Subject: Outdoor robot platform for research customers

Hello,

We build field robots to order for universities and test sites, usually one per customer, about 40 a year. We need a four-wheel, skid-steered outdoor platform that we can fit out and repair in our own workshop.

It must carry 180 kg on level ground and reach 8 m/s. With that load it has to turn on the spot on grass and, for short spells, on dry paving. Parked with the power off, it must stay put on a 15 degree slope. We want 90 mm of ground clearance and four hours of running at an average of 350 W, instruments included. It works in rain and dust, so please design for IP54.

Our gates and trailer set the size: at most 950 mm wide, 1,250 mm long and 850 mm high without freight. Our tail lift takes 165 kg for the empty robot.

On top goes a 600 x 400 mm Euro crate, with freight standing up to 350 mm above its floor. Customers also bolt on heavier equipment instead. Each robot carries two sensors:
- a spinning laser scanner, 115 mm across and 97 mm high, with three M6 threads on an 88 mm circle; it needs a clear view over at least 200 degrees, ahead and to the sides, with the crate aboard;
- a round depth camera, 61 mm across, with a 1/4-20 tripod thread; it looks ahead and must tilt 15 degrees up and down by hand.

Customers' instruments plug in through a sealed 15-pole D-sub socket with 24 V and CAN. Somebody walking behind the robot must be able to reach an emergency stop.

Which parts you make or buy, and how, is up to you.

Regards

The designer's answer:

**What the load does to a wheel**

I planned an empty mass of 127 kg. The pieces add up to about 149 kg, so I use that for every load: with 180 kg aboard, 329 kg, or 807 N a wheel. If the payload's middle lies 96 mm behind the centre, over the rear load bar, a rear wheel carries about 970 N, the bumper's overhang included.

Turning on the spot is the hardest case for the drives. With a wheelbase of 572 and a track of 663 mm, a tyre must drive with 0.653 of its friction. On paving (friction 0.75) that is 0.653 x 0.75 x 807 N x 0.2665 m = 105 N m; on grass (0.5) it is 70 N m.

**Fixed wheels, close together**

Skid steering leaves the wheels fixed. Steered wheels would also need room: a 533 mm tyre turned by 30 degrees swings about 95 mm inward, and only 64 mm lies between tyre and box. The tyres of a side stand 39 mm apart, because a short wheelbase lowers the turning torque. There is no suspension; the tyres do that work.

**Four equal wheel drives**

One motor a side with chains would expose the chains to mud and double each motor's torque. Four equal drives make batches of 160 a year.

At 8 m/s a wheel turns at 287 rpm. A ratio of 82/17 x 85/17 = 24.1 puts the motor at 6,900 rpm, under its limit of 7,000. A ratio of 48 would halve the motor torque, but stop the robot at 4 m/s. The bought motor gives 3.2 N m lasting and 6.4 N m peak. At the wheel that is 3.2 x 24.1 x 0.93 = 72 N m and 6.4 x 24.1 x 0.91 = 140 N m.

One gear stage fails on ground clearance: with a 17-tooth pinion of module 1, the wheel's gear would be 424 mm across and leave 54 mm under it. So there are two helical stages, with the output above the motor. A motor on the axle line would reach from 222 to 310 mm above ground, through the base plate at 236 to 248. Dropped by 84 mm, it lies under a flat plate.

The gears are case-hardened 16MnCr5. I estimate 1,280 MPa on the flanks at peak against 1,470 allowed, still to be tested. They are hobbed and not ground, so each mesh gets 0.2 mm of backlash. The coupling carries 6.4 of its 12.5 N m.

**From gearbox to tyre**

The output shaft carries the wheel directly on a 6206 and a 6205 bearing, 73.5 mm apart between centres. In a turn on paving, a rear tyre with 970 N on it pushes sideways with about 550 N at the ground. The 6206 then sees (970 x 43.5 + 550 x 266.5) / 73.5 + 970 = 3.5 kN, and the gear adds up to 1.4 kN; its static rating is about 11 kN. Where the hub's keyseat starts, the shaft counts as 25 mm across and bends at about 107 MPa. Keyseat and taper fit raise that up to 2.9 times, to 310; pre-hardened 42CrMo4 endures about 400 in reversed bending.

The oil stands 68 mm below the axle. The lay shaft's pinion dips 10 mm into it, but the output bearings lie well above it, so those are sealed and greased. The hub sits on a keyed 1:10 taper with a castle nut and split pin.

**Holding on the slope**

Shorted windings brake only while they turn, so a parked robot would creep. Each motor therefore has a bought spring-applied brake of 3.2 N m. The four give 4 x 3.2 x 24.1 / 0.2665 = 1,158 N; 15 degrees asks 329 x 9.81 x sin 15° = 835 N.

**Two cast modules under one plate**

Each axle has a housing that holds two motors and two drive boards. Milled from solid, it would start as a 36 kg block, so it is sand cast in A356 and milled at its seats. The drive boards pass their heat through pads into the casting, without fans. The gear cases and covers are cast in the same way. Their joint face, bearing seats and dowel holes are cut in one set-up, which fixes the shaft distances.

Both modules are located by dowels and bolted under a 12 mm plate of 6061. Shafts and motor housings are turned. The box's walls are laser-cut and folded 5052, which needs no tooling at 40 robots a year.

**Carrying freight on a sealed box**

The 2 mm cover can't carry equipment. Two load bars, 50 x 12 mm, rest on it over rigid spacers and pass the load into the 5 mm walls. If one bar took all 1,770 N at its middle hole, over 306 mm between screws, it would see 135 N m / 1,056 mm³ = 128 MPa. 6061-T6 yields at about 240. That is at rest: jolts at speed and fatigue at the hole have to be worked out before release, and the bars thickened if they ask it.

Foam gaskets are squeezed from 3 to 2 mm against the spacers. The connector panel is set back 40 to 60 mm between the walls' sloping ends, which shelter the plugs.

**Where the scanner can see**

A scanner above the freight would top out at 475 + 350 + 97 = 922 mm, over the limit. It stands instead on four legs on a front deck, with its window 667 to 737 mm above ground. The crate's front face, 400 mm wide and 126 mm behind the scanner's axis, hides 116 degrees and leaves 244. The camera sits ahead of it on a friction hinge that stops at 20 degrees each way.

**Power, stop and cables**

Four 73 V packs of 380 Wh bolt under the modules and feed the drives; a fifth in the box feeds the electronics. Charged to 90% to leave room for braking energy, they hold 1,368 and 342 Wh.

The stop button faces up on a post behind the crate. It opens two separate loops. The drives brake at once; about 4 s later relays remove the gate supply and the holding brakes close.

Somebody may walk behind the crate, where the scanner can't see. A foam bumper, 840 mm wide, therefore stands 18 mm behind the rear tyres on two folded arms, and its two contacts open the same loops. It springs back, so the drives wait for a new start.

The bumper switches within 15 mm and gives 45 more. At 0.25 m/s the robot needs 25 mm of that for an assumed delay of 0.1 s and, down 15 degrees of grass, 0.25² / (2 x 2.2) = 0.014 m for braking: 39 mm. At 0.5 m/s it would need 107. The drive boards read the wheels of both sides and let no part of the bumper move backwards faster than 0.25 m/s; turning on the spot, that is 0.2 m/s at the wheels. The stop is to be tested loaded, on a slope.

All wheel motors are fixed to the chassis, so no motor cable crosses a turning joint. The camera's lead is coiled twice for its tilt. Scanner, camera, batteries, stators and rotors, brakes, bearings, wheels, bumper and connectors are bought.

**Assembly and repair**

Motors go into the modules from above, and gearboxes on from outside. The modules then bolt up under the plate, through the feet of the side walls, and the rest of the box is built on top. Deck, bumper, drive batteries, hubs, wheels and crate follow. With a wheel off, four M8 bolts free its gearbox. A motor change is slower: crate, deck, load bars, top cover and the end bar at that end come off to reach the module bolts, and the module is let down.

**Check against the brief**

Two needs are missed: the model that follows has no hand release for the brakes, and no contacts in the bumper's ends that switch from the side. Both must go in before the robot is released.

- Size: met, 842 wide, 1,240 long with the bumper, 743 high.
- Empty mass: 149 of 165 kg by estimate, before the hand release; to be weighed with it.
- Payload: met at rest in the load bars, for equipment bolted to them; the crate rests on four spacers and isn't meant for the full 180 kg. What it bears must still be worked out. The whole robot is to be load-tested.
- Speed: 8.1 m/s at the motor's 7,000 rpm on tyres that aren't flattened. That is a margin of 1%, lost once the load shrinks the rolling radius by 3 mm, so 8 m/s isn't shown. It is to be tested loaded; if it fails, motors and brakes for a higher speed must go in, as a lower ratio would cost torque on grass.
- Turning on the spot: met on paving with a centred load, 105 of 140 N m. Grass is still open: it asks 70 of the lasting 72, a margin of under 3% that rests on estimated friction and efficiency, so long turning is to be tested, and stronger motors fitted if these overheat. With the load over the rear bar, a front wheel carries only 2 x 807 - 970 = 644 N and slides first, so the robot turns about the middle of its rear axle. If the drives share their torque evenly, each wheel then gives 0.653 x 0.5 x 644 N x 0.2665 m = 56 N m on grass and 84 on paving. The controller must share it so; to be tested with that load.
- Parking: met, up to 21 degrees.
- Ground clearance: 112 mm under the batteries, so 90 holds until the tyres flatten by 22 mm; to be measured loaded, and the tyre pressure raised if they do.
- Running time: to be tested; four hours hold if the drives average at most 342 W and the electronics 85 W. Computer, scanner, scanner interface, radio and network switch draw 53 W, which leaves about 30 W for the camera, the controller, customers' instruments and converter losses. The buyer must say what the instruments draw; more needs a larger pack in the box.
- IP54: to be tested.
- Crate, scanner view, camera tilt, payload socket and stop button: met, with 600 x 400 mm, 244 of 200 degrees, 20 of 15 degrees, 15 poles with 24 V and CAN, and a button 720 mm above ground, 172 mm ahead of the bumper's back.

I accept some weak spots, though not this one: after a stop the robot could keep someone pinned. The brakes' release must work from outside and close when let go; its way out of the sealed modules has to be worked out. Until then the robot must be switched on to be pushed. Even that fails while somebody is held against the bumper: it keeps the stop loops open, and with them the brakes closed. So nobody may stand behind the robot in trials before the release is in.

A loaded stop from 8 m/s takes about 1.7 s and 7.7 m. Without suspension, a wheel can lift on rough ground. The scanner is blind behind the crate. In a turn the bumper's ends swing over 100 mm further out than the tyres, and pressed from the side they may not switch. That hazard stays open too: the ends need contacts that switch from the side. Without them, people must keep clear while the robot turns.

design.py (build123d, millimetres) builds the pieces and their assembly, and ends with product, the parts list, where each made piece names the folder of its shop programs. Its other words: bodies: what moves as one, the first standing still; joins: how the copies of a body hold; joints: a tree, each at 0 in the pose drawn; stops: copies that meet at the end of a range; couples: gears, screws, belts and cables; rolls: how it runs on the floor; cables: drawn only; order: each copy with the way it comes from, and how far; show: about six seconds of the product at work; along: threaded on before the wire is fixed; carries: the load of its use; yearly: how many are made in a year; spec: the ratings, loads, sizes and flows of such a product; drives: what moves each axis; tools: tool points with their payload; tolerances: datums, sizes and fits that matter, by piece. Part 1 of 4:

FILE: design.py
"""Four-wheel skid-steer outdoor research robot with sensor deck and crate. The front is -y."""

from functools import cache
from math import acos, atan2, cos, degrees, pi, radians, sin, sqrt, tan

from build123d import *


def polar(r, angle, about=(0, 0)):
    return (about[0] + r * cos(radians(angle)), about[1] + r * sin(radians(angle)))


def ring_of(d, count, start=0):
    return [polar(d / 2, start + 360 * k / count) for k in range(count)]


def four(x, y):
    return [(a * x, b * y) for b in (-1, 1) for a in (-1, 1)]


SIDES = (-1, 1)
PITCH = {3: 0.5, 4: 0.7, 5: 0.8, 6: 1, 8: 1.25, 10: 1.5, 20: 1.5}
TAP_DRILL = {3: 2.5, 4: 3.3, 5: 4.2, 6: 5, 8: 6.8, 10: 8.5}
CLEAR = {3: 3.4, 4: 4.5, 5: 5.5, 6: 6.6, 8: 9, 10: 11}
SUNK_HEAD = {5: 11.2, 6: 13.44}  # ISO 10642
CLINCH = {5: (6.4, 8.7, 2), 6: (8.7, 11, 4)}  # self-clinching nuts: hole, body, height
BEARINGS = {6001: (12, 28, 8, 17.1), 6202: (15, 35, 11, 21.4), 6205: (25, 52, 15, 33.6), 6206: (30, 62, 16, 40.3)}  # bore, outside, width, inner ring
K6, TIGHT, END_PLAY, LEAD_IN, SEAT_LEAD_IN, DRAFT, STOCK = 0.01, 0.03, 0.2, 0.5, 1, 1.5, 2.5
DOWEL_D, DOWEL_L, DOWEL_DEEP = 5, 24, 10

# Wheels; stations along a wheel's axis count outward from the gearbox's joint face
TRACK, WHEELBASE, TYRE_D, TYRE_KNOBS = 663, 572, 533, 24
AXLE_Y, AXLE_Z = WHEELBASE / 2, TYRE_D / 2
RIM_D, RIM_W, RIM_DISC = 254, 140, 4  # bead seat 10 x 5.5 inch
STUDS, HUB_PILOT = ring_of(110, 4, 45), 58  # ATV pattern 4 x 110
JOINT_X = 240
HUB_Z, HUB_L, HUB_FACE, HUB_FLANGE, HUB_BARREL = 71, 36, 27.5, (134, 8), 52
AXLE_D, TAPER, TAPER_Z = 30, 0.1, (69, 105)  # the hub sits on a keyed taper of 1 in 10
AXLE_THREAD, AXLE_RELIEF, AXLE_END = 20, (17.7, 109), 138  # M20 x 1.5; tightened to 150 N m, the taper grips with over 350 N m
HUB_WASHER, SPLIT_PIN_D, SPLIT_PIN_Z = (21, 50, 0, 6), 4, 131.5
STUD_KNURL, STUD_THREAD = 6, 6.5  # from the head: the thread starts inside the flange, clear of the nut's cone
NUT_SEAT = (15, 3.5)  # the wheel nuts' cones of 60 degrees in the rim: mouth and depth

# Gears: two helical stages, 24.1 to 1
HELIX, BACKLASH = 15, 0.1  # off each gear's teeth, which are hardened after hobbing and not ground
INPUT_TEETH, LAY_GEAR_TEETH = (1, 17, HELIX, -16, -2), (1, 82, -HELIX, -15, -3)  # module, teeth, helix, from, to
LAY_TEETH, OUTPUT_TEETH = (1.5, 17, -HELIX, -3, 22), (1.5, 85, HELIX, 0, 20)


def pitch_d(teeth):
    return teeth[0] * teeth[1] / cos(radians(HELIX))


def tip_d(teeth):
    return pitch_d(teeth) + 2 * teeth[0]


STAGE_1, STAGE_2 = (pitch_d(INPUT_TEETH) + pitch_d(LAY_GEAR_TEETH)) / 2, (pitch_d(LAY_TEETH) + pitch_d(OUTPUT_TEETH)) / 2
MOTOR_DROP = 84
MOTOR_AT = (0, -MOTOR_DROP)
LAY_AT = polar(STAGE_2, 270 - degrees(acos((STAGE_2**2 + MOTOR_DROP**2 - STAGE_1**2) / (2 * STAGE_2 * MOTOR_DROP))))
LAY_BORE, OUTPUT_BORE = 19, 36
INPUT_STEPS = [(12 + K6, -52, -18), (14.5, -18, 24), (12 + K6, 24, 32)]  # diameter, from, to
LAY_STEPS = [(15 + K6, -29, -18), (LAY_BORE + TIGHT, -18, -2), (20, -2, 24), (15 + K6, 24, 35)]
OUTPUT_STEPS = [(25 + K6, -33, -18), (33, -18, -6), (42, -6, 0), (OUTPUT_BORE + TIGHT, 0, 40), (AXLE_D + K6, 40, TAPER_Z[0])]
INPUT_KEY, LAY_KEY, GEAR_KEY, HUB_KEY = (4, 4, 8, 3.5, -46.5), (6, 6, 10, 6, -9.5), (10, 8, 22, 13, 15), (8, 7, 28, 10.3, 88)  # DIN 6885 A: width, height, length, floor, middle
OUTPUT_WEB = (54, 114, 7, 13, 30)  # hub, inside of the rim, web from and to, end of the hub
GEAR_SPACER, LAY_SPACER = (OUTPUT_BORE + 0.1, 40.2, 30, 39.9), (LAY_BORE + 0.1, 24, -17.9, -15)  # take the helix's thrust: bore, outside, from, to
SEAL_SLEEVE, SLEEVE_LEAD_IN = (AXLE_D, 35, 56, 69), (32, 4)  # a long chamfer opens the seal's lip

# Gear case and cover
DRUM_R, DRUM_BACK, CASE_FLOOR, COVER_FLANGE, DOME_R, DOME_Z, COVER_ROOM, NOSE_Z = 92, -22, -17, 6, 75, 29, 24, 67
LOBE_R, FOOT, MOUNT_Z, PILOT_D = 62, (113, 86), -69, 50
CASE_BOLTS = [(-102, 32), (68, 32), (-43, -38), (43, -30)]  # about the motor's axis; they go from outside through cover and case into the module
CASE_NOTCHES = (25, 90, 155)
CASE_SCREWS = [*(polar(84.5, a) for a in (-20, *CASE_NOTCHES)), *(polar(55, a, LAY_AT) for a in (135, 197, 240)), (2, -120), (47, -86)]
CASE_DOWELS, DOWEL_SLIP = [polar(84.5, 57), (22, -119)], 5.03
BREATHER_AT, BREATHER_Z = polar(57, 65), 35  # also the filler
OIL_PLUGS, OIL_PLUG_Z = [polar(39, a, LAY_AT) for a in (180, 263)], 10  # level and drain: 65 ml of gear oil, in which both stages dip
CASE_SEATS = [((0, 0), 6205, -33), (LAY_AT, 6202, -29), (MOTOR_AT, 6001, -26)]  # place, bearing, its inner face
COVER_SEATS = [((0, 0), 6206, 40), (LAY_AT, 6202, 24), (MOTOR_AT, 6001, 24)]
INPUT_SEAL, OUTPUT_SEAL = (12, 22, 7, -34), (SEAL_SLEEVE[1], 47, 7, 57.5)  # DIN 3760: shaft, bore, width, inner face

# Motor, from its front face
MOTOR_D, MOTOR_BACK, CAP_BACK, SPIGOT_L = 88, -105, -111, 18
MOTOR_NECK = (84, -12)  # clears the ledge in the module's floor: diameter, from
STATOR_D, STATOR_BORE, STACK, END_WINDING = 76, 46, (-89, -29), 10
ROTOR_STEPS, ROTOR_KEY = [(10 - 0.03, -126, -110), (12 + K6, -110, -98), (15 - 0.03, -98, -29), (17, -29, -16), (12 + K6, -16, 18)], (4, 4, 8, 3.5, 12.5)
MOTOR_BEARINGS = (-106, -16)
MOTOR_SCREWS, CAP_SCREWS, ENCODER_SCREWS = ring_of(72, 4, 45), ring_of((MOTOR_D + STATOR_D) / 2, 4, 0), [(0, -23), (0, 23)]
LEAD_ANGLES, LEAD_Z, LEAD_HOLE = (30, 150), -96, 11
PILOT_GLAND = (56.2, 1.55)  # round the spigot, between module and gear case, for an O-ring 52 x 2

# Holding brake, between the motor's cap and its encoder
BRAKE_D, BRAKE_L, BRAKE_SEAT = 71, 19, CAP_BACK + 1  # a recess in the cap centres it
BRAKE_BACK = BRAKE_SEAT - BRAKE_L
BRAKE_HUB, BRAKE_DISC, BRAKE_KEY = (10, 18, 12), (56, 2, 4.5), (3, 3, 10, 3.2, BRAKE_SEAT - 6)  # bore, outside, length; diameter, from and to behind the seat
BRAKE_SCREWS, BRAKE_LEAD_Z, ENCODER_RECESS = ring_of(65, 3, 90), BRAKE_BACK + 6, (36, 3)

# Drive module, from the middle of its top face
MODULE_W, MODULE_L, MODULE_BOW, TRAY_H, RIM_T, MODULE_WALL = 342, 384, 8, 35, 9, 14
TROUGH_W, TROUGH_H, TRAY_FLOOR, BOARD_SEAT, BATTERY_SEAT = 134, 101, -29, -25, 73
MODULE_BOLTS = [*four(156, 85), *four(156, 120)]  # through the walls' feet
MODULE_DOWELS, MODULE_DOWEL_SLIP = [(s * 156, s * 102) for s in SIDES], 5.3  # they set each axle square to the base plate
GEARBOX_FACE = 232  # the length of the pad that each gearbox is bolted to
CORD_INSET, CORD_GROOVE = 4.5, (3, 1.6)
DRIVE_BOARD, DRIVE_BOARD_Y = (236, 96), 122
DRIVE_BOARD_HOLES = [(-112, -20), (112, -20), (-112, 42), (112, 42), (-22, -28), (22, 42)]
BOSS_LAND = 10  # bare laminate where a drive board lies on a cast boss
HEAT_PADS, HEAT_PAD = [(-70, -10), (70, -10)], (64, 24)  # under each bridge
SOCKET_AT, SOCKET_HOLE, SOCKET_SCREWS = (133, 122), 20, [(0, -18), (0, 18)]
LID_GROMMETS, GROMMET_HOLE = [(0, 44), (34, 44), (0, -44), (-34, -44)], 16  # the plugs pass these holes
BATTERY_H = 86
MOTOR_SINK = 7

# Base plate and box
BOX_W, BASE_L, BASE_T, BASE_Z = 356, 996, 12, 248
LID_T = 3
MODULE_Z = BASE_Z - BASE_T - LID_T
MOTOR_Z = AXLE_Z - MOTOR_DROP - MODULE_Z
WALL_T, WALL_R, WALL_H, WALL_FOOT, WALL_TOP = 5, 6.5, 200, 54, 34
CHEEK_FOOT, CHEEK_TOP, FOOT_END, TOP_END = 491, 468, 416, 391
WALL_Z = BASE_Z + WALL_H
WALL_SCREWS = [(134, y) for y in (-400, -240, -80, 80, 240, 400)]
DRIVER_HOLE = 11  # in the top flange, over each module bolt that it covers
BASE_WINDOW = (180, 250)  # over each module
SHEET_T, SHEET_R, PANEL_Y, PANEL_Z, LEDGE_Y = 3, 4, 432, 347, 488
FRAME_W, FRAME_H, BEAD = BOX_W - 2 * WALL_T - 1, WALL_H - 0.5, 3
WINDOW, PANEL = (264, 118, 8), (304, 160)
GASKET_FREE, GASKET_T, GASKET_HOLE = 3, 2, 9.5  # self-adhesive foam; each hole grips a spacer that sets the squeeze
PANEL_SCREWS = [(71 * i, 70 * j) for j in (-1, 0, 1) for i in (-2, -1, 0, 1, 2) if j or abs(i) == 2]
LEDGE_SCREWS, LEDGE_SCREW_Y = [107 * (i - 1.5) for i in range(4)], 463
FRAME_SCREWS, FRAME_SCREW_Z = (-120, -40, 40, 120), 438
BAR_FRONT, BAR_W, BAR_H, BAR_R, TONGUE_BACK, TONGUE_H = 464, 50, 16, 3, 395, 20
BAR_HOLES, BAR_HOLE_Y, BAR_THREAD = [81 * i for i in (-2, -1, 0, 1, 2)], 434, 11.5
BAR_SCREW = (420, 437)
COVER_L, COVER_T = 826, 2
COVER_Z = WALL_Z + GASKET_T
FLANGE_X, LOAD_BAR_Y, LOAD_BAR_T = 153, 96, 12
COVER_SCREWS = [(s * FLANGE_X, y) for s in SIDES for y in (0, *(end * (184 + 56 * k) for end in SIDES for k in range(4)))]
COVER_END_SCREWS, LOAD_BAR_SCREWS = [(68 * k, s * 404) for s in SIDES for k in range(-2, 3)], four(FLANGE_X, 15)
FLANGE_NUTS = [*COVER_SCREWS, *((x, y + s * LOAD_BAR_Y) for s in SIDES for x, y in LOAD_BAR_SCREWS)]
GLAND_AT = (320, 405)
BRIGHT_PLATE = (95, 23, 5)

# Connector panel, from its middle: place, hole
FITTINGS = {"USB socket": ((-18, 36), 20), "Service socket": ((-18, -4), 20), "Charge socket": ((26, 37), 20), "Camera socket": ((22, -36), 20),
            "Network socket": ((65, -36), 20), "Stop socket": ((62, 38), 12), "Green lamp": ((91, -16), 12), "Red lamp": ((106, -40), 12),
            "Power switch": ((115, -16), 12), "Charge lamp": ((81, 39), 6.35)}
SMA_AT, DSUB_AT, DSUB_SCREWS = [(-106, 41), (106, 41), (-71, -52)], (90, 13), 33.3  # SMA bulkheads 1/4-36, D-sub shell A
DSUB_CUT = (28.8, 11.4)  # shell A to IEC 60807-3
VENT_AT = (-90, 30)  # on the rear panel

# The stop button faces up on a post behind the crate
POST_W, POST_T, POST_R, POST_H, POST_Y = 105, 6, 8, 176, (420, 472, 550)  # the foot's front, the upright's front, the shelf's end
POST_X, STOP_Y, STOP_SCREWS = BAR_HOLES[1] / 2, 516, [(-24, 24), (24, -24)]

# The rear bumper, on two arms outside the walls that hold it clear of the tyres
BUMPER_Y, BUMPER_Z, CARRIER, FOAM = 570, 300, (800, 80, 8), (840, 100, 110)  # the carrier's front; width, height, depth
ARM_TOE, ARM_FLANGE, ARM_SCREWS, CARRIER_HOLES = 438, 45, [(458, 275), (458, 325)], four(BOX_W / 2 + 30, 25)

# Trays and electronics
TRAY_W, TRAY_LIFT, PCB, PCB_LIFT, STANDOFF_D = 280, 40, 1.6, 10, 4.2
TRAY_Z = BASE_Z + TRAY_LIFT
FRONT_TRAY, REAR_TRAY = (-200, 384), (220, 348)  # middle, length
TRAY_POSTS = [(s * 110, y) for y in (-383, -120, 70, 370) for s in SIDES]
BOARD, BOARD_HOLES = (124, 80), four(57, 23)
BOARDS_AT = {"Controller board": (-68, -55), "Charger board": (68, -55), "Converter board": (68, -190)}
# Place, size, ports a side, the ends that have ports, and the length of a plug
UNITS = {"Computer": ((-68, -168), (112, 84, 50), 5, (-1,), 32), "Network switch": ((-92, -326), (66, 50, 26), 4, SIDES, 25),
         "Lidar interface": ((0, -326), (66, 50, 26), 3, SIDES, 20), "Radio": ((92, -326), (66, 50, 26), 3, SIDES, 25)}
AUX_AT, AUX_TRAY_T, AUX_WINDOW = (-96, 220), 5, (200, 190, 15)

# Deck and sensors
DECK_W, DECK_L, DECK_Y, DECK_Z = 434, 236, -316, 490
DECK_SCREWS = four(201, 108)
BRACKET_L, BRACKET_FLANGE, BRACKET_H, BRACKET_LEG, BRACKET_WEB = 232, 34, 200, 24, 34
BRACKET_SCREWS = [(DECK_Y + s * (BRACKET_L - BRACKET_LEG) / 2, z) for s in SIDES for z in (300, 365)]
LIDAR_Y, STAND_W, STAND_T, LEG_D, LEG_L, LEGS = -256, 108, 10, 14, 146, four(46, 46)
LIDAR_Z, LIDAR_SCREWS = DECK_Z + LEG_L + STAND_T, ring_of(88, 3, 90)
CAMERA_Y, CAMERA_D, CAMERA_T, TILT_Z, TILT = -416, 61, 26, 523, 20
FOOT_W, FOOT_BASE, CHEEK_T, SADDLE_UNDER, SADDLE_TOP, FOOT_SCREWS = 28, 8, 3, 10, 18, [(0, -8), (0, 8)]
INLINE_AT, DECK_CLIPS = (-104, -266, 499), [(-108, -266, 90), (-152, -342, 0)]
WALL_CLIPS, WALL_CLIP_Z, WALL_CLIP_OFF = (-120, 50, 220, 380), 420, 4  # for the stop loop

# Euro crate 600 x 400 and its carton
CRATE, CRATE_Y, CRATE_FLOOR, SPACER = (400, 600, 222), 170, 5, (24, 6)
CRATE_Z = WALL_Z + BAR_H + SPACER[1]
CRATE_SCREWS = [(s * BAR_HOLES[-1], y) for y in (-LOAD_BAR_Y, BAR_HOLE_Y) for s in SIDES]
CARTON, CARD, CARTON_AT = (312, 400, 320), 3, (-12, 100)

UP = (Align.CENTER, Align.CENTER, Align.MIN)
CUT = Mode.SUBTRACT
ORIGIN = [(0, 0)]


# Features that many pieces share


def level(z):
    return Plane.XY.offset(z)


def face_on(origin, normal, x_dir=None):
    return Plane(origin, x_dir or ((0, 1, 0) if abs(normal[0]) > 0.9 else (1, 0, 0)), normal)


def rod(d, z0, z1, at=ORIGIN, mode=Mode.ADD, on=Plane.XY):
    with Locations(*(on.location * Pos(x, y, min(z0, z1)) for x, y in at)):
        Cylinder(d / 2, abs(z1 - z0), align=UP, mode=mode)


def bore(d, z0, z1, at=ORIGIN, on=Plane.XY):
    rod(d, z0, z1, at, CUT, on)


def cone(d0, d1, z0, z1, at=ORIGIN, mode=Mode.ADD):
    low, high = (d0, d1) if z0 < z1 else (d1, d0)
    with Locations(*((x, y, min(z0, z1)) for x, y in at)):
        Cone(low / 2, high / 2, abs(z1 - z0), align=UP, mode=mode)


def boss(d, z0, z1, at=ORIGIN, mode=Mode.ADD, draft=2):
    """A cast boss or pocket, d across at its root z0."""
    cone(d, d - 2 * abs(z1 - z0) * tan(radians(draft)), z0, z1, at, mode)


def block(w, l, z0, z1, at=ORIGIN, mode=Mode.ADD, on=Plane.XY):
    with Locations(*(on.location * Pos(x, y, z0) for x, y in at)):
        Box(w, l, z1 - z0, align=UP, mode=mode)


def drill_depth(d, depth):
    return depth + 2 * PITCH[d]


def tapped(d, z0, z1, at, on=Plane.XY):
    """Blind holes, threaded from the face z0 to z1."""
    way = 1 if z1 > z0 else -1
    bore(TAP_DRILL[d], z0, z0 + way * drill_depth(d, abs(z1 - z0)), at, on)
    bore(d, z0, z1, at, on)


def sink_d(d):
    return round(SUNK_HEAD[d] + 0.06, 1)


def countersunk(d, top, bottom, at):
    bore(CLEAR[d], bottom, top, at)
    cone(sink_d(d), d, top, top - (sink_d(d) - d) / 2, at, CUT)


def rounded(w, l, r, z=0, at=ORIGIN):
    with BuildSketch(level(z)) as outline:
        with Locations(*at):
            RectangleRounded(w, l, r)
    return outline.sketch


def slab(w, l, r, z0, z1, at=ORIGIN, mode=Mode.ADD):
    extrude(rounded(w, l, r, z0, at), z1 - z0, mode=mode)


def drafted(outline, z0, z1, at=ORIGIN, mode=Mode.ADD, draft=2):
    """A cast body or room that has this outline at its root z0."""
    prism = Solid.extrude(outline, (0, 0, abs(z1 - z0)))
    form = prism.draft([face for face in prism.faces() if abs(face.normal_at().Z) < 0.5], Plane.XY, draft)
    add([Pos(x, y, z0) * (form if z1 > z0 else form.mirror(Plane.XY)) for x, y in at], mode=mode)


def pad(w, l, r, z0, z1, at=ORIGIN, mode=Mode.ADD, draft=2):
    drafted(rounded(w, l, r).face(), z0, z1, at, mode, draft)


def rib(a, b, root, top_a, top_b, t=6):
    """A cast rib that stands on the plane z = root, from a to b."""
    across = Vector(a[1] - b[1], b[0] - a[0]).normalized()
    ConvexPolyhedron([Vector(*end, z) + across * s * (t / 2 - abs(z - root) * tan(radians(2))) for end, top in ((a, top_a), (b, top_b)) for z in (root, top) for s in SIDES])


def blend(casting, z, islands_only=False):
    """Fillets the corners in which a casting's floor at this height meets its walls and bosses."""
    floors = [face for face in casting.faces().filter_by(Plane.XY) if abs(face.center().Z - z) < 0.01]
    fillet([edge for floor in floors for wire in (floor.inner_wires() if islands_only else floor.wires()) for edge in wire.edges()], 2)


def hexagon(flats, z0, z1, mode=Mode.ADD, turn=0):
    extrude(Face(Wire.make_polygon([(*p, z0) for p in ring_of(flats / cos(pi / 6), 6, turn)])), z1 - z0, dir=(0, 0, 1), mode=mode)


def turned(profile, mode=Mode.ADD):
    """Revolves a closed profile of (diameter, z) about Z."""
    revolve(Face(Wire.make_polygon([(d / 2, 0, z) for d, z in profile])), Axis.Z, mode=mode)


def stepped(steps, inside=False):
    """The profile of a stepped shaft or bore, with a lead-in on every edge that stands out."""
    way, points = -1 if inside else 1, []
    for k, (d, z0, z1) in enumerate(steps):
        before = way * (d - steps[k - 1][0]) if k else 9
        after = way * (d - steps[k + 1][0]) if k + 1 < len(steps) else 9
        first, last = (LEAD_IN if rise > 3.5 else 0.3 if rise > 1.5 else 0 for rise in (before, after))
        points += [(d - 2 * way * first, z0), (d, z0 + first)] if first else [(d, z0)]
        points += [(d, z1 - last), (d - 2 * way * last, z1)] if last else [(d, z1)]
    return points


def shaft(steps):
    turned([(0, steps[0][1]), *stepped(steps), (0, steps[-1][2])])


def sleeve(outside, inside):
    turned([*stepped(outside), *stepped(inside, True)[::-1]])


def lead_in(d, z, way, at=ORIGIN, size=SEAT_LEAD_IN):
    """The chamfer at the mouth z of a bore that runs this way along Z."""
    cone(d + 2 * size, d, z, z + way * size, at, CUT)


def keyseat(key):
    w, h, length, floor, middle = key
    with BuildSketch(Plane.YZ.offset(floor)) as seat:
        with Locations((0, middle)):
            SlotOverall(length, w, rotation=90)
    extrude(seat.sketch, h, mode=CUT)


def keyway_top(key):
    return key[3] + key[1] + 0.3


def keyway(key, z0, z1):
    block(keyway_top(key), key[0], z0, z1, [(keyway_top(key) / 2, 0)], CUT)


def helical(teeth, hole):
    """An involute helical rim, 20 degrees, with a tooth on +x at its first face."""
    module, count, helix, z0, z1 = teeth
    r, pressure = pitch_d(teeth) / 2, atan2(tan(radians(20)), cos(radians(helix)))
    base, root, tip = r * cos(pressure), r - 1.25 * module, r + module

    def half(at):
        roll = acos(min(base / at, 1))
        return degrees(pi / 2 / count - BACKLASH / 2 / r + tan(pressure) - pressure - tan(roll) + roll)

    start, edges = max(base, root), []
    radii = (start, start + 0.4 * (tip - start), tip)
    for k in range(count):
        a, b = 360 * k / count, 360 * (k + 1) / count
        edges += [Edge.make_three_point_arc(*(polar(q, a + s * half(q)) for q in radii)) for s in SIDES]
        edges += [Edge.make_line(polar(tip, a - half(tip)), polar(tip, a + half(tip))), Edge.make_line(polar(root, a + half(start)), polar(root, b - half(start)))]
        if root < base:
            edges += [Edge.make_line(polar(root, a + s * half(base)), polar(base, a + s * half(base))) for s in SIDES]
    rim = Solid.extrude_linear_with_rotation(Pos(Z=z0) * Face(Wire(edges)), (0, 0, z0), (0, 0, z1 - z0), twist(teeth, z1))
    return rim - Solid.make_cylinder(hole / 2, z1 - z0 + 2, level(z0 - 1))


def twist(teeth, z):
    return degrees((z - teeth[3]) * tan(radians(teeth[2])) / (pitch_d(teeth) / 2))


# Wheels


def make_tyre():
    crown, shoulder = ((0, 141.5), 115), (polar(60, 62, (0, 141.5)), 55)  # centre and radius of the carcass's arcs
    rows = [(crown, 73, 29, 42, 9, (0, 1)), (shoulder, 50, 26, 40, 8, (0.5,)), (shoulder, 14, 20, 30, 6, (0, 1))]  # arc, angle, width, length, height, places in the pitch
    cross = [(0, 0.3), (0.3, 0.5), (0.5, 0.38), (0.25, 0.12)]
    cross += [(u, -v) for u, v in cross[::-1]]
    cross += [(-u, v) for u, v in cross[-2:0:-1]]
    swell = [(-0.25, -0.5), (0.25, -0.5), (0.5, 0), (0.25, 0.5), (-0.25, 0.5), (-0.5, 0)]

    def knob(shape, r, z, angle, w, length, high):
        seat = Plane((r, 0, z), (-cos(radians(angle)), 0, sin(radians(angle))), (sin(radians(angle)), 0, cos(radians(angle))))
        top = Face(Wire.make_polygon([seat.from_local_coords((u * w, v * length, high)) for u, v in shape]))
        return Solid.extrude(top, seat.z_dir * -(high + 4.5))

    step = 360 / TYRE_KNOBS
    with BuildPart() as pitch:
        with BuildSketch(Plane.ZX):
            for wall, mode in ((0, Mode.ADD), (7, CUT)):
                with BuildLine():
                    ThreePointArc(*(polar(crown[1] - wall, a, crown[0]) for a in (62, 90, 118)))
                    side = [polar(shoulder[1] - wall, a, shoulder[0]) for a in (62, 25, -12)]
                    for s in SIDES:
                        ThreePointArc(*((s * w, r) for w, r in side))
                        Polyline((s * side[2][0], side[2][1]), (s * (RIM_W / 2 - wall), RIM_D / 2 + 13), (s * (RIM_W / 2 - wall), RIM_D / 2))
                    Line((wall - RIM_W / 2, RIM_D / 2), (RIM_W / 2 - wall, RIM_D / 2))
                make_face(mode=mode)
            with Locations((0, AXLE_Z - 7.5)):
                Trapezoid(16, 12, 82)
        revolve(axis=Axis.Z, revolution_arc=step)
        add(Rot(Z=step / 2) * knob(swell, AXLE_Z - 9, 0, 90, 19, 30, 8.7))
        with Locations(*(Rot(Z=step * turn) * Pos(X=AXLE_Z) for turn in (0.2, 0.8))):  # sipes across the rib
            Box(6, 1.5, 22, mode=CUT)
        for (centre, radius), angle, w, length, high, turns in rows:
            z, r = polar(radius, angle, centre)
            add([Rot(Z=step * turn) * knob(cross, r, s * z, 90 - s * (90 - angle), w, length, high) for s in SIDES for turn in turns])
        split(bisect_by=Plane.ZX)
        split(bisect_by=Plane.XZ.rotated((0, 0, step)))
    skin = [face for face in pitch.faces() if 1e-4 < degrees(atan2(face.center().Y, face.center().X)) < step - 1e-4]
    with BuildPart() as tyre:
        add(Solid(Shell([Rot(Z=step * k) * face for k in range(TYRE_KNOBS) for face in skin])), clean=False)
    return tyre.part


RIM_FACE = JOINT_X + HUB_Z + HUB_FACE - TRACK / 2
VALVE_SEAT = face_on((RIM_D / 2 - 12, 0, 42), (0, 0, 1))


def make_rim():
    edge = RIM_W / 2
    outer = [(RIM_D - 44, 40), (RIM_D, 40), (RIM_D, edge), (RIM_D + 24, edge), (RIM_D + 30, edge + 5)]
    inner = [(RIM_D + 26, edge + 6), (RIM_D + 21, edge + 2), (RIM_D - 4, edge + 2), (RIM_D - 4, 42), (RIM_D - 48, 42)]
    with BuildPart() as rim:
        turned([*outer, *inner, *((d, -z) for d, z in [*outer, *inner][::-1])])
        turned([(HUB_PILOT, RIM_FACE), (140, RIM_FACE), (176, 24), (RIM_D - 46, 24), (RIM_D - 46, 27), (174, 27), (140, RIM_FACE + RIM_DISC), (HUB_PILOT, RIM_FACE + RIM_DISC)])
        bore(CLEAR[10], 0, 20, STUDS)
        cone(NUT_SEAT[0], CLEAR[10], RIM_FACE + RIM_DISC, RIM_FACE + RIM_DISC - NUT_SEAT[1], STUDS, CUT)
        bore(24, 0, 35, ring_of(170, 8, 22.5))
        bore(11.3, -3, 1, on=VALVE_SEAT)
    return rim.part


def make_valve():
    with BuildPart() as valve:
        turned([(0, -5), (15, -5), (15, -2), (11.3, -2), (11.3, 0), (14, 0), (8, 14), (8, 18), (9.5, 18), (9.5, 28), (0, 28)])
    return valve.part


def taper_d(z):
    return AXLE_D + K6 - TAPER * (z - TAPER_Z[0])


HUB_BORE = [(taper_d(HUB_Z + z) + 2 * wider, z) for wider, z in ((LEAD_IN, 0), (0, LEAD_IN), (0, HUB_L - LEAD_IN), (LEAD_IN, HUB_L))]
HUB_STEPS = [(HUB_BARREL, 0, HUB_FACE - HUB_FLANGE[1]), (HUB_FLANGE[0], HUB_FACE - HUB_FLANGE[1], HUB_FACE), (HUB_PILOT - 0.2, HUB_FACE, HUB_L)]


def make_wheel_hub():
    with BuildPart() as hub:
        turned([*stepped(HUB_STEPS), *HUB_BORE[::-1]])
        keyway(HUB_KEY, 0, HUB_L)
        bore(10, 0, HUB_L, STUDS)
    return hub.part


def make_wheel_stud():
    with BuildPart() as stud:
        turned([(0, -4), (14, -4), (16, -3), (16, 0), (10 + TIGHT, 0), (10 + TIGHT, STUD_KNURL), (10, STUD_THREAD), (10, 27), (8, 28), (0, 28)])
    return stud.part


def make_wheel_nut():
    mouth, deep = NUT_SEAT
    with BuildPart() as nut:
        hexagon(17, 1.5, 12)
        turned([(0, -deep), (CLEAR[10], -deep), (mouth, 0), (16.7, 1.5), (0, 1.5)])
        bore(10, -deep, 12)
    return nut.part


def make_castle_nut():
    with BuildPart() as nut:
        hexagon(30, 0, 16)
        rod(28, 16, 22)
        for turn in (0, 60, 120):
            block(4.5, 30, 16, 22, mode=CUT, on=Plane.XY.rotated((0, 0, turn)))
        bore(AXLE_THREAD, 0, 22)
    return nut.part


def make_split_pin():  # its legs are drawn together, before they are spread
    with BuildPart() as pin:
        rod(SPLIT_PIN_D - 0.3, -21, 16)
        rod(7.4, -1.8, 1.8, [(0, 18.5)], on=Plane.YZ)
        bore(3.7, -2, 2, [(0, 18.5)], Plane.YZ)
    return pin.part


# Gearbox

CASE_BOSSES = [(x, y - MOTOR_DROP) for x, y in CASE_BOLTS]


def case_outline():
    with BuildSketch() as outline:
        Circle(DRUM_R)
        with Locations(LAY_AT):
            Circle(LOBE_R)
        with Locations(MOTOR_AT):
            RectangleRounded(*FOOT, 13)
        for place, turn in zip(CASE_BOSSES, (0, 180, 90)):
            with Locations(Pos(*place) * Rot(Z=turn)):
                Circle(12.5)
        fillet(kinks(outline), 8)
    return outline.sketch.face()


def kinks(sketch):
    """The sharp corners of an outline."""
    corners = []
    for vertex in sketch.vertices():
        ways = [edge.tangent_at(t) for edge in sketch.edges() for t in (0, 1) if (edge.position_at(t) - Vector(vertex)).length < 1e-4]
        if abs(ways[0].dot(ways[1])) < 0.9999:
            corners.append(vertex)
    return corners


def lobed(*radii):
    """An outline round the three shafts."""
    with BuildSketch() as lobes:
        Polygon((0, 0), LAY_AT, MOTOR_AT, align=None)
        for place, r in zip(((0, 0), LAY_AT, MOTOR_AT), radii):
            with Locations(Pos(*place) * Rot(Z=90 if place[1] else 250)):
                Circle(r)
        fillet(kinks(lobes), 5)
    return lobes.sketch.face()


def gear_case_casting():
    foot = MOUNT_Z - STOCK
    with BuildPart() as casting:
        drafted(case_outline(), STOCK, DRUM_BACK, draft=DRAFT)
        fillet(casting.faces().sort_by(Axis.Z)[0].edges(), 2)
        boss(68, DRUM_BACK, -41, draft=5)
        boss(49, DRUM_BACK, -37, [LAY_AT], draft=5)
        boss(68, DRUM_BACK, foot, [MOTOR_AT], draft=DRAFT)
        boss(19, DRUM_BACK, foot, CASE_BOSSES, draft=DRAFT)
        for (x, y), place in zip(CASE_BOLTS, CASE_BOSSES):
            rib(polar(26, degrees(atan2(y, x)), MOTOR_AT), place, DRUM_BACK, foot, foot, 10)
        for angle in (-5, 57, 123, 185):
            rib(polar(28, angle), polar(84, angle), DRUM_BACK, -38, DRUM_BACK - 1)
        for s, place in zip(SIDES, CASE_BOSSES):
            rib((s * 22, -8), place, DRUM_BACK, -36, -62, 8)
        drafted(lobed(74, 47, 18), STOCK, CASE_FLOOR, mode=CUT)
        boss(44, CASE_FLOOR, -35, mode=CUT)
        blend(casting, CASE_FLOOR)
        boss(44, foot, -38, [MOTOR_AT], CUT)
        for angle in CASE_NOTCHES:
            root, tip = (Rot(Z=angle) * rounded(30 - 2 * lean, 16 - 2 * lean, 4 - lean, z, [(DRUM_R + 2, 0)]).face() for lean, z in ((0, DRUM_BACK - 1), (0.4, -13)))
            loft([root, tip], ruled=True, mode=CUT)
    return casting.part


def make_gear_case():
    with BuildPart() as case:
        add(gear_case_casting())
        block(400, 400, MOUNT_Z, 0, mode=Mode.INTERSECT)
        for place, size, z in CASE_SEATS:
            bore(BEARINGS[size][1], z - END_PLAY, 0, [place])
            lead_in(BEARINGS[size][1], CASE_FLOOR, -1, [place])
        bore(26, -31, 0, [LAY_AT])
        bore(INPUT_SEAL[1], INPUT_SEAL[3], 0, [MOTOR_AT])
        lead_in(INPUT_SEAL[1], CASE_SEATS[2][2] - END_PLAY, -1, [MOTOR_AT], LEAD_IN)
        bore(14, MOUNT_Z, 0, [MOTOR_AT])
        bore(PILOT_D, MOUNT_Z, MOUNT_Z + 6, [MOTOR_AT])
        lead_in(PILOT_D, MOUNT_Z, 1, [MOTOR_AT], LEAD_IN)
        tapped(5, 0, -15, CASE_SCREWS)
        bore(DOWEL_D, -DOWEL_DEEP, 0, CASE_DOWELS)
        bore(DOWEL_D - 0.2, -DOWEL_DEEP - 2, 0, CASE_DOWELS)
        lead_in(DOWEL_D, 0, -1, CASE_DOWELS, LEAD_IN)
        bore(CLEAR[8], MOUNT_Z, 0, CASE_BOSSES)
    return case.part


def gear_cover_casting():
    with BuildPart() as casting:
        drafted(lobed(DOME_R, 28, 25), COVER_FLANGE, DOME_Z)
        fillet(casting.faces().sort_by(Axis.Z)[-1].edges(), 4)
        drafted(case_outline(), -STOCK, COVER_FLANGE + 1, draft=DRAFT)
        boss(96, COVER_FLANGE, OIL_PLUG_Z + 1, [LAY_AT])
        boss(78, DOME_Z, NOSE_Z, draft=4)
        boss(46, DOME_Z, 42, [LAY_AT])
        boss(40, DOME_Z, 39, [MOTOR_AT])
        boss(20, DOME_Z, BREATHER_Z + STOCK, [BREATHER_AT])
        for angle in (40, 90, 140, 190, 315):
            rib(polar(33, angle), polar(68, angle), DOME_Z, 58, DOME_Z + 1, 7)
        drafted(lobed(70.5, 22, 18), -STOCK, COVER_ROOM, mode=CUT, draft=DRAFT)
        boss(56, COVER_ROOM, 53, mode=CUT)
        blend(casting, COVER_ROOM)
        blend(casting, COVER_FLANGE + 1, True)
    return casting.part


def make_gear_cover():
    with BuildPart() as cover:
        add(gear_cover_casting())
        block(400, 400, -STOCK, 0, mode=CUT)
        for place, size, z in COVER_SEATS:
            bore(BEARINGS[size][1], 0, z + BEARINGS[size][2] + END_PLAY, [place])
            lead_in(BEARINGS[size][1], COVER_ROOM, 1, [place])
        bore(26, 0, 37, [LAY_AT])
        bore(22, 0, 34, [MOTOR_AT])
        bore(OUTPUT_SEAL[1], 0, OUTPUT_SEAL[3] + OUTPUT_SEAL[2])
        lead_in(OUTPUT_SEAL[1], SEAL_SLEEVE[2] + END_PLAY, 1)
        bore(OUTPUT_SEAL[0] + 2, 0, NOSE_Z)
        bore(CLEAR[5], 0, 9, CASE_SCREWS)
        bore(10, COVER_FLANGE, 9, CASE_SCREWS)
        bore(DOWEL_SLIP, 0, 9, CASE_DOWELS)
        lead_in(DOWEL_SLIP, 0, 1, CASE_DOWELS, LEAD_IN)
        bore(CLEAR[8], 0, 9, CASE_BOSSES)
        bore(16, COVER_FLANGE, 12, CASE_BOSSES)
        bore(10, 0, BREATHER_Z, [BREATHER_AT, *OIL_PLUGS])
        bore(22, BREATHER_Z, 40, [BREATHER_AT])
        bore(16, OIL_PLUG_Z, 14, OIL_PLUGS)
    return cover.part


def make_input_pinion():
    with BuildPart() as pinion:
        shaft(INPUT_STEPS)
        keyseat(INPUT_KEY)
        add(helical(INPUT_TEETH, 10))
    return pinion.part


def make_lay_shaft():
    with BuildPart() as lay:
        shaft(LAY_STEPS)
        keyseat(LAY_KEY)
        add(helical(LAY_TEETH, 10))
    return lay.part


def make_lay_gear():
    z0, z1 = LAY_GEAR_TEETH[3:]
    with BuildPart() as gear:
        turned([(76, z0), (76, z1), *stepped([(LAY_BORE, z0, z1)], True)[::-1]])
        keyway(LAY_KEY, z0, z1)
        add(helical(LAY_GEAR_TEETH, 76))
    return gear.part


OUTPUT_HOLES = ring_of(84, 6, 30)


def make_output_gear():
    hub, rim, web_0, web_1, end = OUTPUT_WEB
    with BuildPart() as gear:
        turned([(hub, 0), *stepped([(hub, 0, end)])[2:], *stepped([(OUTPUT_BORE, 0, end)], True)[::-1]])
        turned([(hub, web_0), (rim, web_0), (rim, web_1), (hub, web_1)])
        keyway(GEAR_KEY, 0, end)
        bore(20, 0, end, OUTPUT_HOLES)
        add(helical(OUTPUT_TEETH, rim))
    return gear.part


def make_gear_spacer():
    return make_ring(*GEAR_SPACER)


def make_lay_spacer():
    return make_ring(*LAY_SPACER)


def output_profile(steps):
    return [*stepped(steps)[:-2], (steps[-1][0], TAPER_Z[0]), (steps[-1][0] - TAPER * (TAPER_Z[1] - TAPER_Z[0]), TAPER_Z[1])]


def make_output_shaft():
    relief, thread_from = AXLE_RELIEF
    with BuildPart() as output:
        turned([(0, OUTPUT_STEPS[0][1]), *output_profile(OUTPUT_STEPS), (relief, TAPER_Z[1]), (relief, thread_from), (AXLE_THREAD, thread_from),
                (AXLE_THREAD, AXLE_END - 1), (AXLE_THREAD - 2, AXLE_END), (0, AXLE_END)])
        keyseat(GEAR_KEY)
        keyseat(HUB_KEY)
        bore(SPLIT_PIN_D, -AXLE_THREAD, AXLE_THREAD, [(0, SPLIT_PIN_Z)], Plane.XZ)
    return output.part


def make_seal_sleeve():
    d, outside, z0, z1 = SEAL_SLEEVE
    with BuildPart() as ring:
        turned([(d + 0.6, z0), (outside, z0), (outside, z1 - SLEEVE_LEAD_IN[1]), (SLEEVE_LEAD_IN[0], z1), (d, z1), (d, z0 + 0.3)])
    return ring.part


def make_key(key):
    with BuildPart() as feather:
        with BuildSketch(Plane.YZ):
            SlotOverall(key[2], key[0], rotation=90)
        extrude(amount=key[1])
    return feather.part


def make_lip_seal(size):
    d, outside, w = size[:3]
    with BuildPart() as seal:
        turned([(d + 2, 0), (outside, 0), (outside, w), (outside - 3, w), (outside - 3, 1.5), (d + 4, 1.5), (d + 4, w - 1), (d + 1, w - 1), (d, w - 2)])
    return seal.part


def make_oil_plug():
    with BuildPart() as plug:
        turned([(0, -8), (10, -8), (10, 0), (14, 0), (14, 3), (0, 3)])
        hexagon(5, -2, 3, CUT)
    return plug.part


def make_breather():
    with BuildPart() as plug:
        turned([(3, -8), (10, -8), (10, 0), (14, 0), (14, 1), (8, 1), (8, 8), (13, 8), (13, 13), (10, 15), (0, 15), (0, 7), (3, 7)])
        hexagon(14, 1, 6)
        bore(3, 0, 7)
        bore(1.5, -4, 4, [(0, 7)], Plane.XZ)
    return plug.part


def sector(angle, span, r0, r1, z):
    with BuildSketch(level(z)) as jaw:
        Polygon((0, 0), polar(2 * r1, angle - span / 2), polar(2 * r1, angle + span / 2), align=None)
        Circle(r1, mode=Mode.INTERSECT)
        Circle(r0, mode=CUT)
    return jaw.sketch


def make_coupling_hub():
    with BuildPart() as hub:
        sleeve([(30, -11, 0)], [(12.04, -11, 0)])  # with room for retaining compound
        keyway(INPUT_KEY, -11, 0)
        for angle in (45, 225):
            extrude(sector(angle, 44, 8.5, 14.4, 0), 11.5)
    return hub.part


def make_coupling_spider():
    with BuildPart() as spider:
        rod(16, 0, 13)
        for angle in (0, 90, 180, 270):
            extrude(sector(angle, 46, 7, 14.4, 1.5), 10)
    return spider.part


# Motor

HOUSING_OUTSIDE = [(MOTOR_D, MOTOR_BACK, MOTOR_NECK[1]), (*MOTOR_NECK, 0), (PILOT_D - 0.03, 0, SPIGOT_L)]
HOUSING_INSIDE = [(STATOR_D, MOTOR_BACK, STACK[1]), (STATOR_D - 3, STACK[1], -16), (28, -16, -8), (22, -8, 3), (36, 3, SPIGOT_L)]
CAP_OUTSIDE = [(MOTOR_D, CAP_BACK, MOTOR_BACK), (STATOR_D - 0.03, MOTOR_BACK, -102), (38, -102, -98)]
CAP_INSIDE = [(BRAKE_D, CAP_BACK, BRAKE_SEAT), (22, BRAKE_SEAT, -108), (28, -108, -98)]
LEAD_SEATS = [face_on((*polar(MOTOR_D / 2, a), LEAD_Z), (*polar(1, a), 0), (0, 0, 1)) for a in LEAD_ANGLES]


def make_motor_housing():
    with BuildPart() as housing:
        sleeve(HOUSING_OUTSIDE, HOUSING_INSIDE)
        tapped(5, 0, -10, MOTOR_SCREWS)
        tapped(3, MOTOR_BACK, MOTOR_BACK + 8, CAP_SCREWS)
        for seat in LEAD_SEATS:
            bore(LEAD_HOLE, -10, 1, on=seat)
    return housing.part


def make_motor_cap():
    with BuildPart() as cap:
        sleeve(CAP_OUTSIDE, CAP_INSIDE)
        bore(CLEAR[3], CAP_BACK, MOTOR_BACK, CAP_SCREWS)
        bore(3, BRAKE_SEAT, CAP_OUTSIDE[1][2], BRAKE_SCREWS)
    return cap.part


def make_brake_body():  # magnet, springs, armature and counter plate are drawn as one
    d, front, back = BRAKE_DISC
    with BuildPart() as brake:
        sleeve([(BRAKE_D - 0.03, BRAKE_BACK, BRAKE_SEAT)], [(BRAKE_HUB[1] + 4, BRAKE_BACK, BRAKE_SEAT)])
        bore(d + 2, BRAKE_SEAT - back - 0.1, BRAKE_SEAT - front + 0.1)
        bore(ENCODER_RECESS[0], BRAKE_BACK, BRAKE_BACK + ENCODER_RECESS[1])
        bore(CLEAR[3], BRAKE_BACK, BRAKE_SEAT, BRAKE_SCREWS)
        tapped(3, BRAKE_BACK, BRAKE_BACK + 8, ENCODER_SCREWS)
    return brake.part


def make_brake_disc():  # the friction disc floats on its splined hub; drawn as one
    (hole, hub, length), (d, front, back) = BRAKE_HUB, BRAKE_DISC
    with BuildPart() as disc:
        rod(d, BRAKE_SEAT - back, BRAKE_SEAT - front)
        bore(hub, BRAKE_SEAT - back, BRAKE_SEAT - front)
        sleeve([(hub, BRAKE_SEAT - length, BRAKE_SEAT)], [(hole, BRAKE_SEAT - length, BRAKE_SEAT)])
        keyway(BRAKE_KEY, BRAKE_SEAT - length, BRAKE_SEAT)
    return disc.part


MAGNET_SEAT = (6.1, 2)


def make_rotor_shaft():
    with BuildPart() as spindle:
        shaft(ROTOR_STEPS)
        keyseat(ROTOR_KEY)
        keyseat(BRAKE_KEY)
        bore(MAGNET_SEAT[0], ROTOR_STEPS[0][1], ROTOR_STEPS[0][1] + MAGNET_SEAT[1])
    return spindle.part


def make_stator():
    z0, z1 = STACK
    end = [(STATOR_BORE, 0), (STATOR_BORE + 3, 0), (STATOR_BORE + 5, END_WINDING), (STATOR_D - 8, END_WINDING), (STATOR_D - 5, 0), (STATOR_D - 0.04, 0)]
    with BuildPart() as stator:
        turned([*((d, z0 - high) for d, high in end), *((d, z1 + high) for d, high in end[::-1])])
    return stator.part


def make_ring(d, outside, z0, z1):
    with BuildPart() as ring:
        turned([(d, z0), (outside, z0), (outside, z1), (d, z1)])
    return ring.part


def make_o_ring(d, cord):
    with BuildPart() as ring:
        Torus((d + cord) / 2, cord / 2)
    return ring.part


def make_lead_bush():
    with BuildPart() as bush:
        turned([(8.6, -7), (LEAD_HOLE, -7), (LEAD_HOLE, 0), (14, 0), (14, 2), (8.6, 2)])
    return bush.part


# Drive module


def both_wings(points, y=0):
    return [(s * px, s * (py + y)) for s in (1, -1) for px, py in points]


def module_outline(inset):
    x, y = MODULE_W / 2 - 1, MODULE_L / 2
    bow = x**2 / (2 * MODULE_BOW)
    corner = y - bow + sqrt((bow - inset) ** 2 - (x - inset) ** 2)
    with BuildSketch() as outline:
        with BuildLine():
            for s in SIDES:
                ThreePointArc((s * (x - inset), s * corner), (0, s * (y - inset)), (-s * (x - inset), s * corner))
                Line((-s * (x - inset), s * corner), (-s * (x - inset), -s * corner))
        make_face()
        fillet(outline.vertices(), 16 - inset)
    return outline.sketch.face()


BOARD_BOSSES = both_wings(DRIVE_BOARD_HOLES, DRIVE_BOARD_Y)
SOCKET_PADS, SOCKET_PAD = four(*SOCKET_AT), (24, 50)
PAD_SCREWS = [(x + u, y + v) for x, y in SOCKET_PADS for u, v in SOCKET_SCREWS]
MOTOR_FACES = [Plane((s * MODULE_W / 2, 0, MOTOR_Z), (0, s, 0), (s, 0, 0)) for s in SIDES]
MOTOR_ROOM = (MODULE_W - 2 * MODULE_WALL, 121, 10.5, -93.5)  # milled: width, length, corner, floor

def module_casting():
    with BuildPart() as casting:
        drafted(module_outline(0), STOCK, 1 - TRAY_H, draft=DRAFT)
        with BuildPart():
            drafted(module_outline(2), 1 - TRAY_H, -TRAY_H - STOCK)
            pad(400, 2 * BATTERY_SEAT + 0.4, 5, -TRAY_H - STOCK - 1, 2 - TRAY_H, mode=CUT)
        pad(MODULE_W + 10, TROUGH_W + 3, 8, STOCK, -TROUGH_H, draft=DRAFT)
        pad(MODULE_W + 8, GEARBOX_FACE, 8, STOCK, 5 - TRAY_H, draft=DRAFT)
        drafted(module_outline(RIM_T), STOCK, TRAY_FLOOR, mode=CUT)
        pad(19, GEARBOX_FACE + 10, 5, TRAY_FLOOR, STOCK, [(s * 159.5, 0) for s in SIDES], draft=DRAFT)
        pad(MOTOR_ROOM[0] - 3, TROUGH_W - 9, 14, STOCK, 5 - TROUGH_H, mode=CUT, draft=DRAFT)
        boss(17, TRAY_FLOOR, STOCK, MODULE_BOLTS)
        boss(8, TRAY_FLOOR, BOARD_SEAT + STOCK, BOARD_BOSSES)
        pad(*HEAT_PAD, 4, TRAY_FLOOR, BOARD_SEAT + 1, both_wings(HEAT_PADS, DRIVE_BOARD_Y))
        pad(*SOCKET_PAD, 6, TRAY_FLOOR, BOARD_SEAT + 1, SOCKET_PADS)
        blend(casting, 5 - TROUGH_H)
        blend(casting, TRAY_FLOOR, True)
    return casting.part


def make_module_housing():
    with BuildPart() as module:
        add(module_casting())
        block(MODULE_W, 500, -TROUGH_H, 0, mode=Mode.INTERSECT)
        block(400, 150, -TRAY_H - 5, -TRAY_H, [(0, s * (BATTERY_SEAT + 74)) for s in SIDES], CUT)
        slab(*MOTOR_ROOM, 0, mode=CUT)
        outer, inner = (module_outline(CORD_INSET + s * CORD_GROOVE[0] / 2) for s in SIDES)
        extrude(outer - inner, CORD_GROOVE[1], dir=(0, 0, -1), mode=CUT)
        bore(10, BOARD_SEAT, -10, BOARD_BOSSES)
        block(*HEAT_PAD, BOARD_SEAT - 1, -10, both_wings(HEAT_PADS, DRIVE_BOARD_Y), CUT)
        block(*SOCKET_PAD, BOARD_SEAT - 1, -10, SOCKET_PADS, CUT)
        tapped(3, BOARD_SEAT, BOARD_SEAT - 5.5, BOARD_BOSSES)
        tapped(3, BOARD_SEAT - 1, BOARD_SEAT - 6, PAD_SCREWS)
        tapped(6, 0, -12, MODULE_BOLTS)
        tapped(6, -TRAY_H, 12 - TRAY_H, MODULE_BOLTS)
        bore(DOWEL_D, -DOWEL_DEEP, 0, MODULE_DOWELS)
        bore(DOWEL_D - 0.2, -DOWEL_DEEP - 2, 0, MODULE_DOWELS)
        bore(SOCKET_HOLE, -TRAY_H, -10, both_wings([SOCKET_AT]))
        for side in MOTOR_FACES:
            bore(PILOT_D, -MODULE_WALL, 0, on=side)
            bore(PILOT_GLAND[0], -PILOT_GLAND[1], 0, on=side)
            bore(8, -23, 0, CASE_BOLTS, side)
            bore(CLEAR[5], -MODULE_WALL, 0, MOTOR_SCREWS, side)
            bore(10, -MOTOR_SINK, 0, MOTOR_SCREWS, side)
    return module.part


def make_module_lid():
    with BuildPart() as lid:
        extrude(module_outline(0), LID_T, dir=(0, 0, 1))
        bore(7, 0, LID_T, [*MODULE_BOLTS, *MODULE_DOWELS])
        bore(GROMMET_HOLE, 0, LID_T, LID_GROMMETS)
    return lid.part


def make_lid_seal():
    path = Pos(Z=1 - CORD_GROOVE[1]) * module_outline(CORD_INSET).outer_wire()
    with BuildPart() as cord:
        with BuildSketch(Plane(path @ 0, z_dir=path % 0)):
            Circle(1)
        sweep(path=path)
    return cord.part


def make_grommet():
    with BuildPart() as grommet:
        turned([(5, -2), (GROMMET_HOLE, -2), (GROMMET_HOLE + 1.6, 0), (GROMMET_HOLE, 0), (GROMMET_HOLE, LID_T), (20, LID_T), (20, LID_T + 2), (5, LID_T + 2)])
    return grommet.part


BATTERY_BOLTS = [p for p in MODULE_BOLTS if p[1] > 0]


def make_battery():
    with BuildPart() as pack:
        with BuildSketch(Plane.YZ) as side:
            Polygon((2, -BATTERY_H), (128, -BATTERY_H), (196, -22), (196, 0), (BATTERY_SEAT - 2, 0), (BATTERY_SEAT - 3, -69), (2, -69), align=None)
            fillet(side.vertices().group_by(Axis.Y)[0].sort_by(Axis.X)[-1], 50)
        extrude(amount=MODULE_W / 2, both=True)
        with BuildPart(mode=Mode.INTERSECT) as plan:
            extrude(module_outline(1), BATTERY_H, dir=(0, 0, -1))
            fillet(plan.faces().sort_by(Axis.Z)[0].edges(), 5)
        bore(7, -BATTERY_H, 0, BATTERY_BOLTS)
        bore(13, -BATTERY_H, -40, BATTERY_BOLTS)
        bore(SOCKET_HOLE, -WELL_DEEP, 0, [SOCKET_AT])
        lead_in(SOCKET_HOLE, 0, -1, [SOCKET_AT], WELL_FUNNEL)
        for d, high, places in ((CONTACT_D, 16, CONTACTS), (1, 11, SIGNAL_CONTACTS)):
            rod(d, -WELL_DEEP, high - WELL_DEEP, [(SOCKET_AT[0] + x, SOCKET_AT[1] + y) for x, y in places])
    return pack.part


CONTACT_D, CONTACTS, CONTACT_Z, SOCKET_FLANGE, SOCKET_GROOVE, SOCKET_RINGS = 3.5, [(-3.6, 0), (3.6, 0)], 8, 2.5, (16.8, 2.7), (-3, -16)
SIGNAL_CONTACTS = four(1.5, 5.5)  # key, its return and CAN: they close last and open first, so the power contacts mate dead
SOCKET_NOSE, WELL_DEEP, WELL_FUNNEL = -26, 22, 3  # all contacts lie sunk; the funnel finds the nose from 4 aside


def contact(x, mode):
    rod(5, SOCKET_NOSE + 2, CONTACT_Z, [(x, 0)], mode)
    block(5.4, 20, CONTACT_Z - 2.5, CONTACT_Z + 2.5, [(x, 0)], mode)


def make_battery_contact():
    with BuildPart() as bush:
        contact(0, Mode.ADD)
        bore(CONTACT_D, SOCKET_NOSE, -9)
    return bush.part


def make_battery_socket():
    root, wide = SOCKET_GROOVE
    with BuildPart() as socket:
        slab(24, 46, 5, 0, SOCKET_FLANGE)
        block(16, 20, SOCKET_FLANGE, 15)
        rod(SOCKET_HOLE - 0.4, SOCKET_NOSE, 0)
        chamfer(socket.edges().sort_by(Axis.Z)[0], 1.5)
        for z in SOCKET_RINGS:
            turned([(root, z - wide / 2), (22, z - wide / 2), (22, z + wide / 2), (root, z + wide / 2)], CUT)
        for x, _ in CONTACTS:
            contact(x, CUT)
        bore(CONTACT_D + 0.8, SOCKET_NOSE, 0, CONTACTS)
        bore(1, SOCKET_NOSE, -14, SIGNAL_CONTACTS)
        bore(CLEAR[3], 0, SOCKET_FLANGE, SOCKET_SCREWS)
    return socket.part


def make_inertial_unit():
    with BuildPart() as unit:
        slab(24, 46, 5, 0, 2)
        slab(22, 24, 2, 2, 14)
        bore(CLEAR[3], 0, 2, SOCKET_SCREWS)
    return unit.part


def make_board(name, holes):
    with BuildPart() as board:
        slab(*BOARD_SIZES[name], 3, 0, PCB)
        bore(3.2, 0, PCB, holes)
        for _, kind, way, along in SOCKETS[name]:
            if kind in POWER_PINS:
                d, back, across = POWER_PINS[kind]
                bore(d, 0, PCB, [(-back, v) for v in across], Plane(Pos(*socket_place(name, way, along)) * Rot(Z=way)))
    return board.part


ENCODER_BOARD = (38, 56)


def make_drive_board():
    return make_board("Drive board", DRIVE_BOARD_HOLES)


def make_encoder_board():
    return make_board("Encoder board", ENCODER_SCREWS)


def make_controller_board():
    return make_board("Controller board", BOARD_HOLES)


def make_charger_board():
    return make_board("Charger board", BOARD_HOLES)


def make_converter_board():
    return make_board("Converter board", BOARD_HOLES)


def make_block(w, l, h):
    with BuildPart() as plain:
        block(w, l, 0, h)
    return plain.part


# Keyed side-entry plugs in their sockets: width, height, length on the board, overhang
PLUGS = {"Signal plug": (14, 5, 8, 3), "Five-pole plug": (12, 5, 8, 3), "Two-pole plug": (6, 5, 8, 3), "Power plug": (10, 5, 14, 8), "Motor plug": (14, 6, 14, 8), "Battery plug": (16, 8, 18, 10)}
POWER_PINS = {"Power plug": (1.9, 13.1, (-2.5, 2.5)), "Motor plug": (1.9, 13.2, (-3.5, 0, 3.5)), "Battery plug": (2.7, 16.4, (-3.6, 3.6))}  # XT30, MR30, XT60: hole, from the edge, across
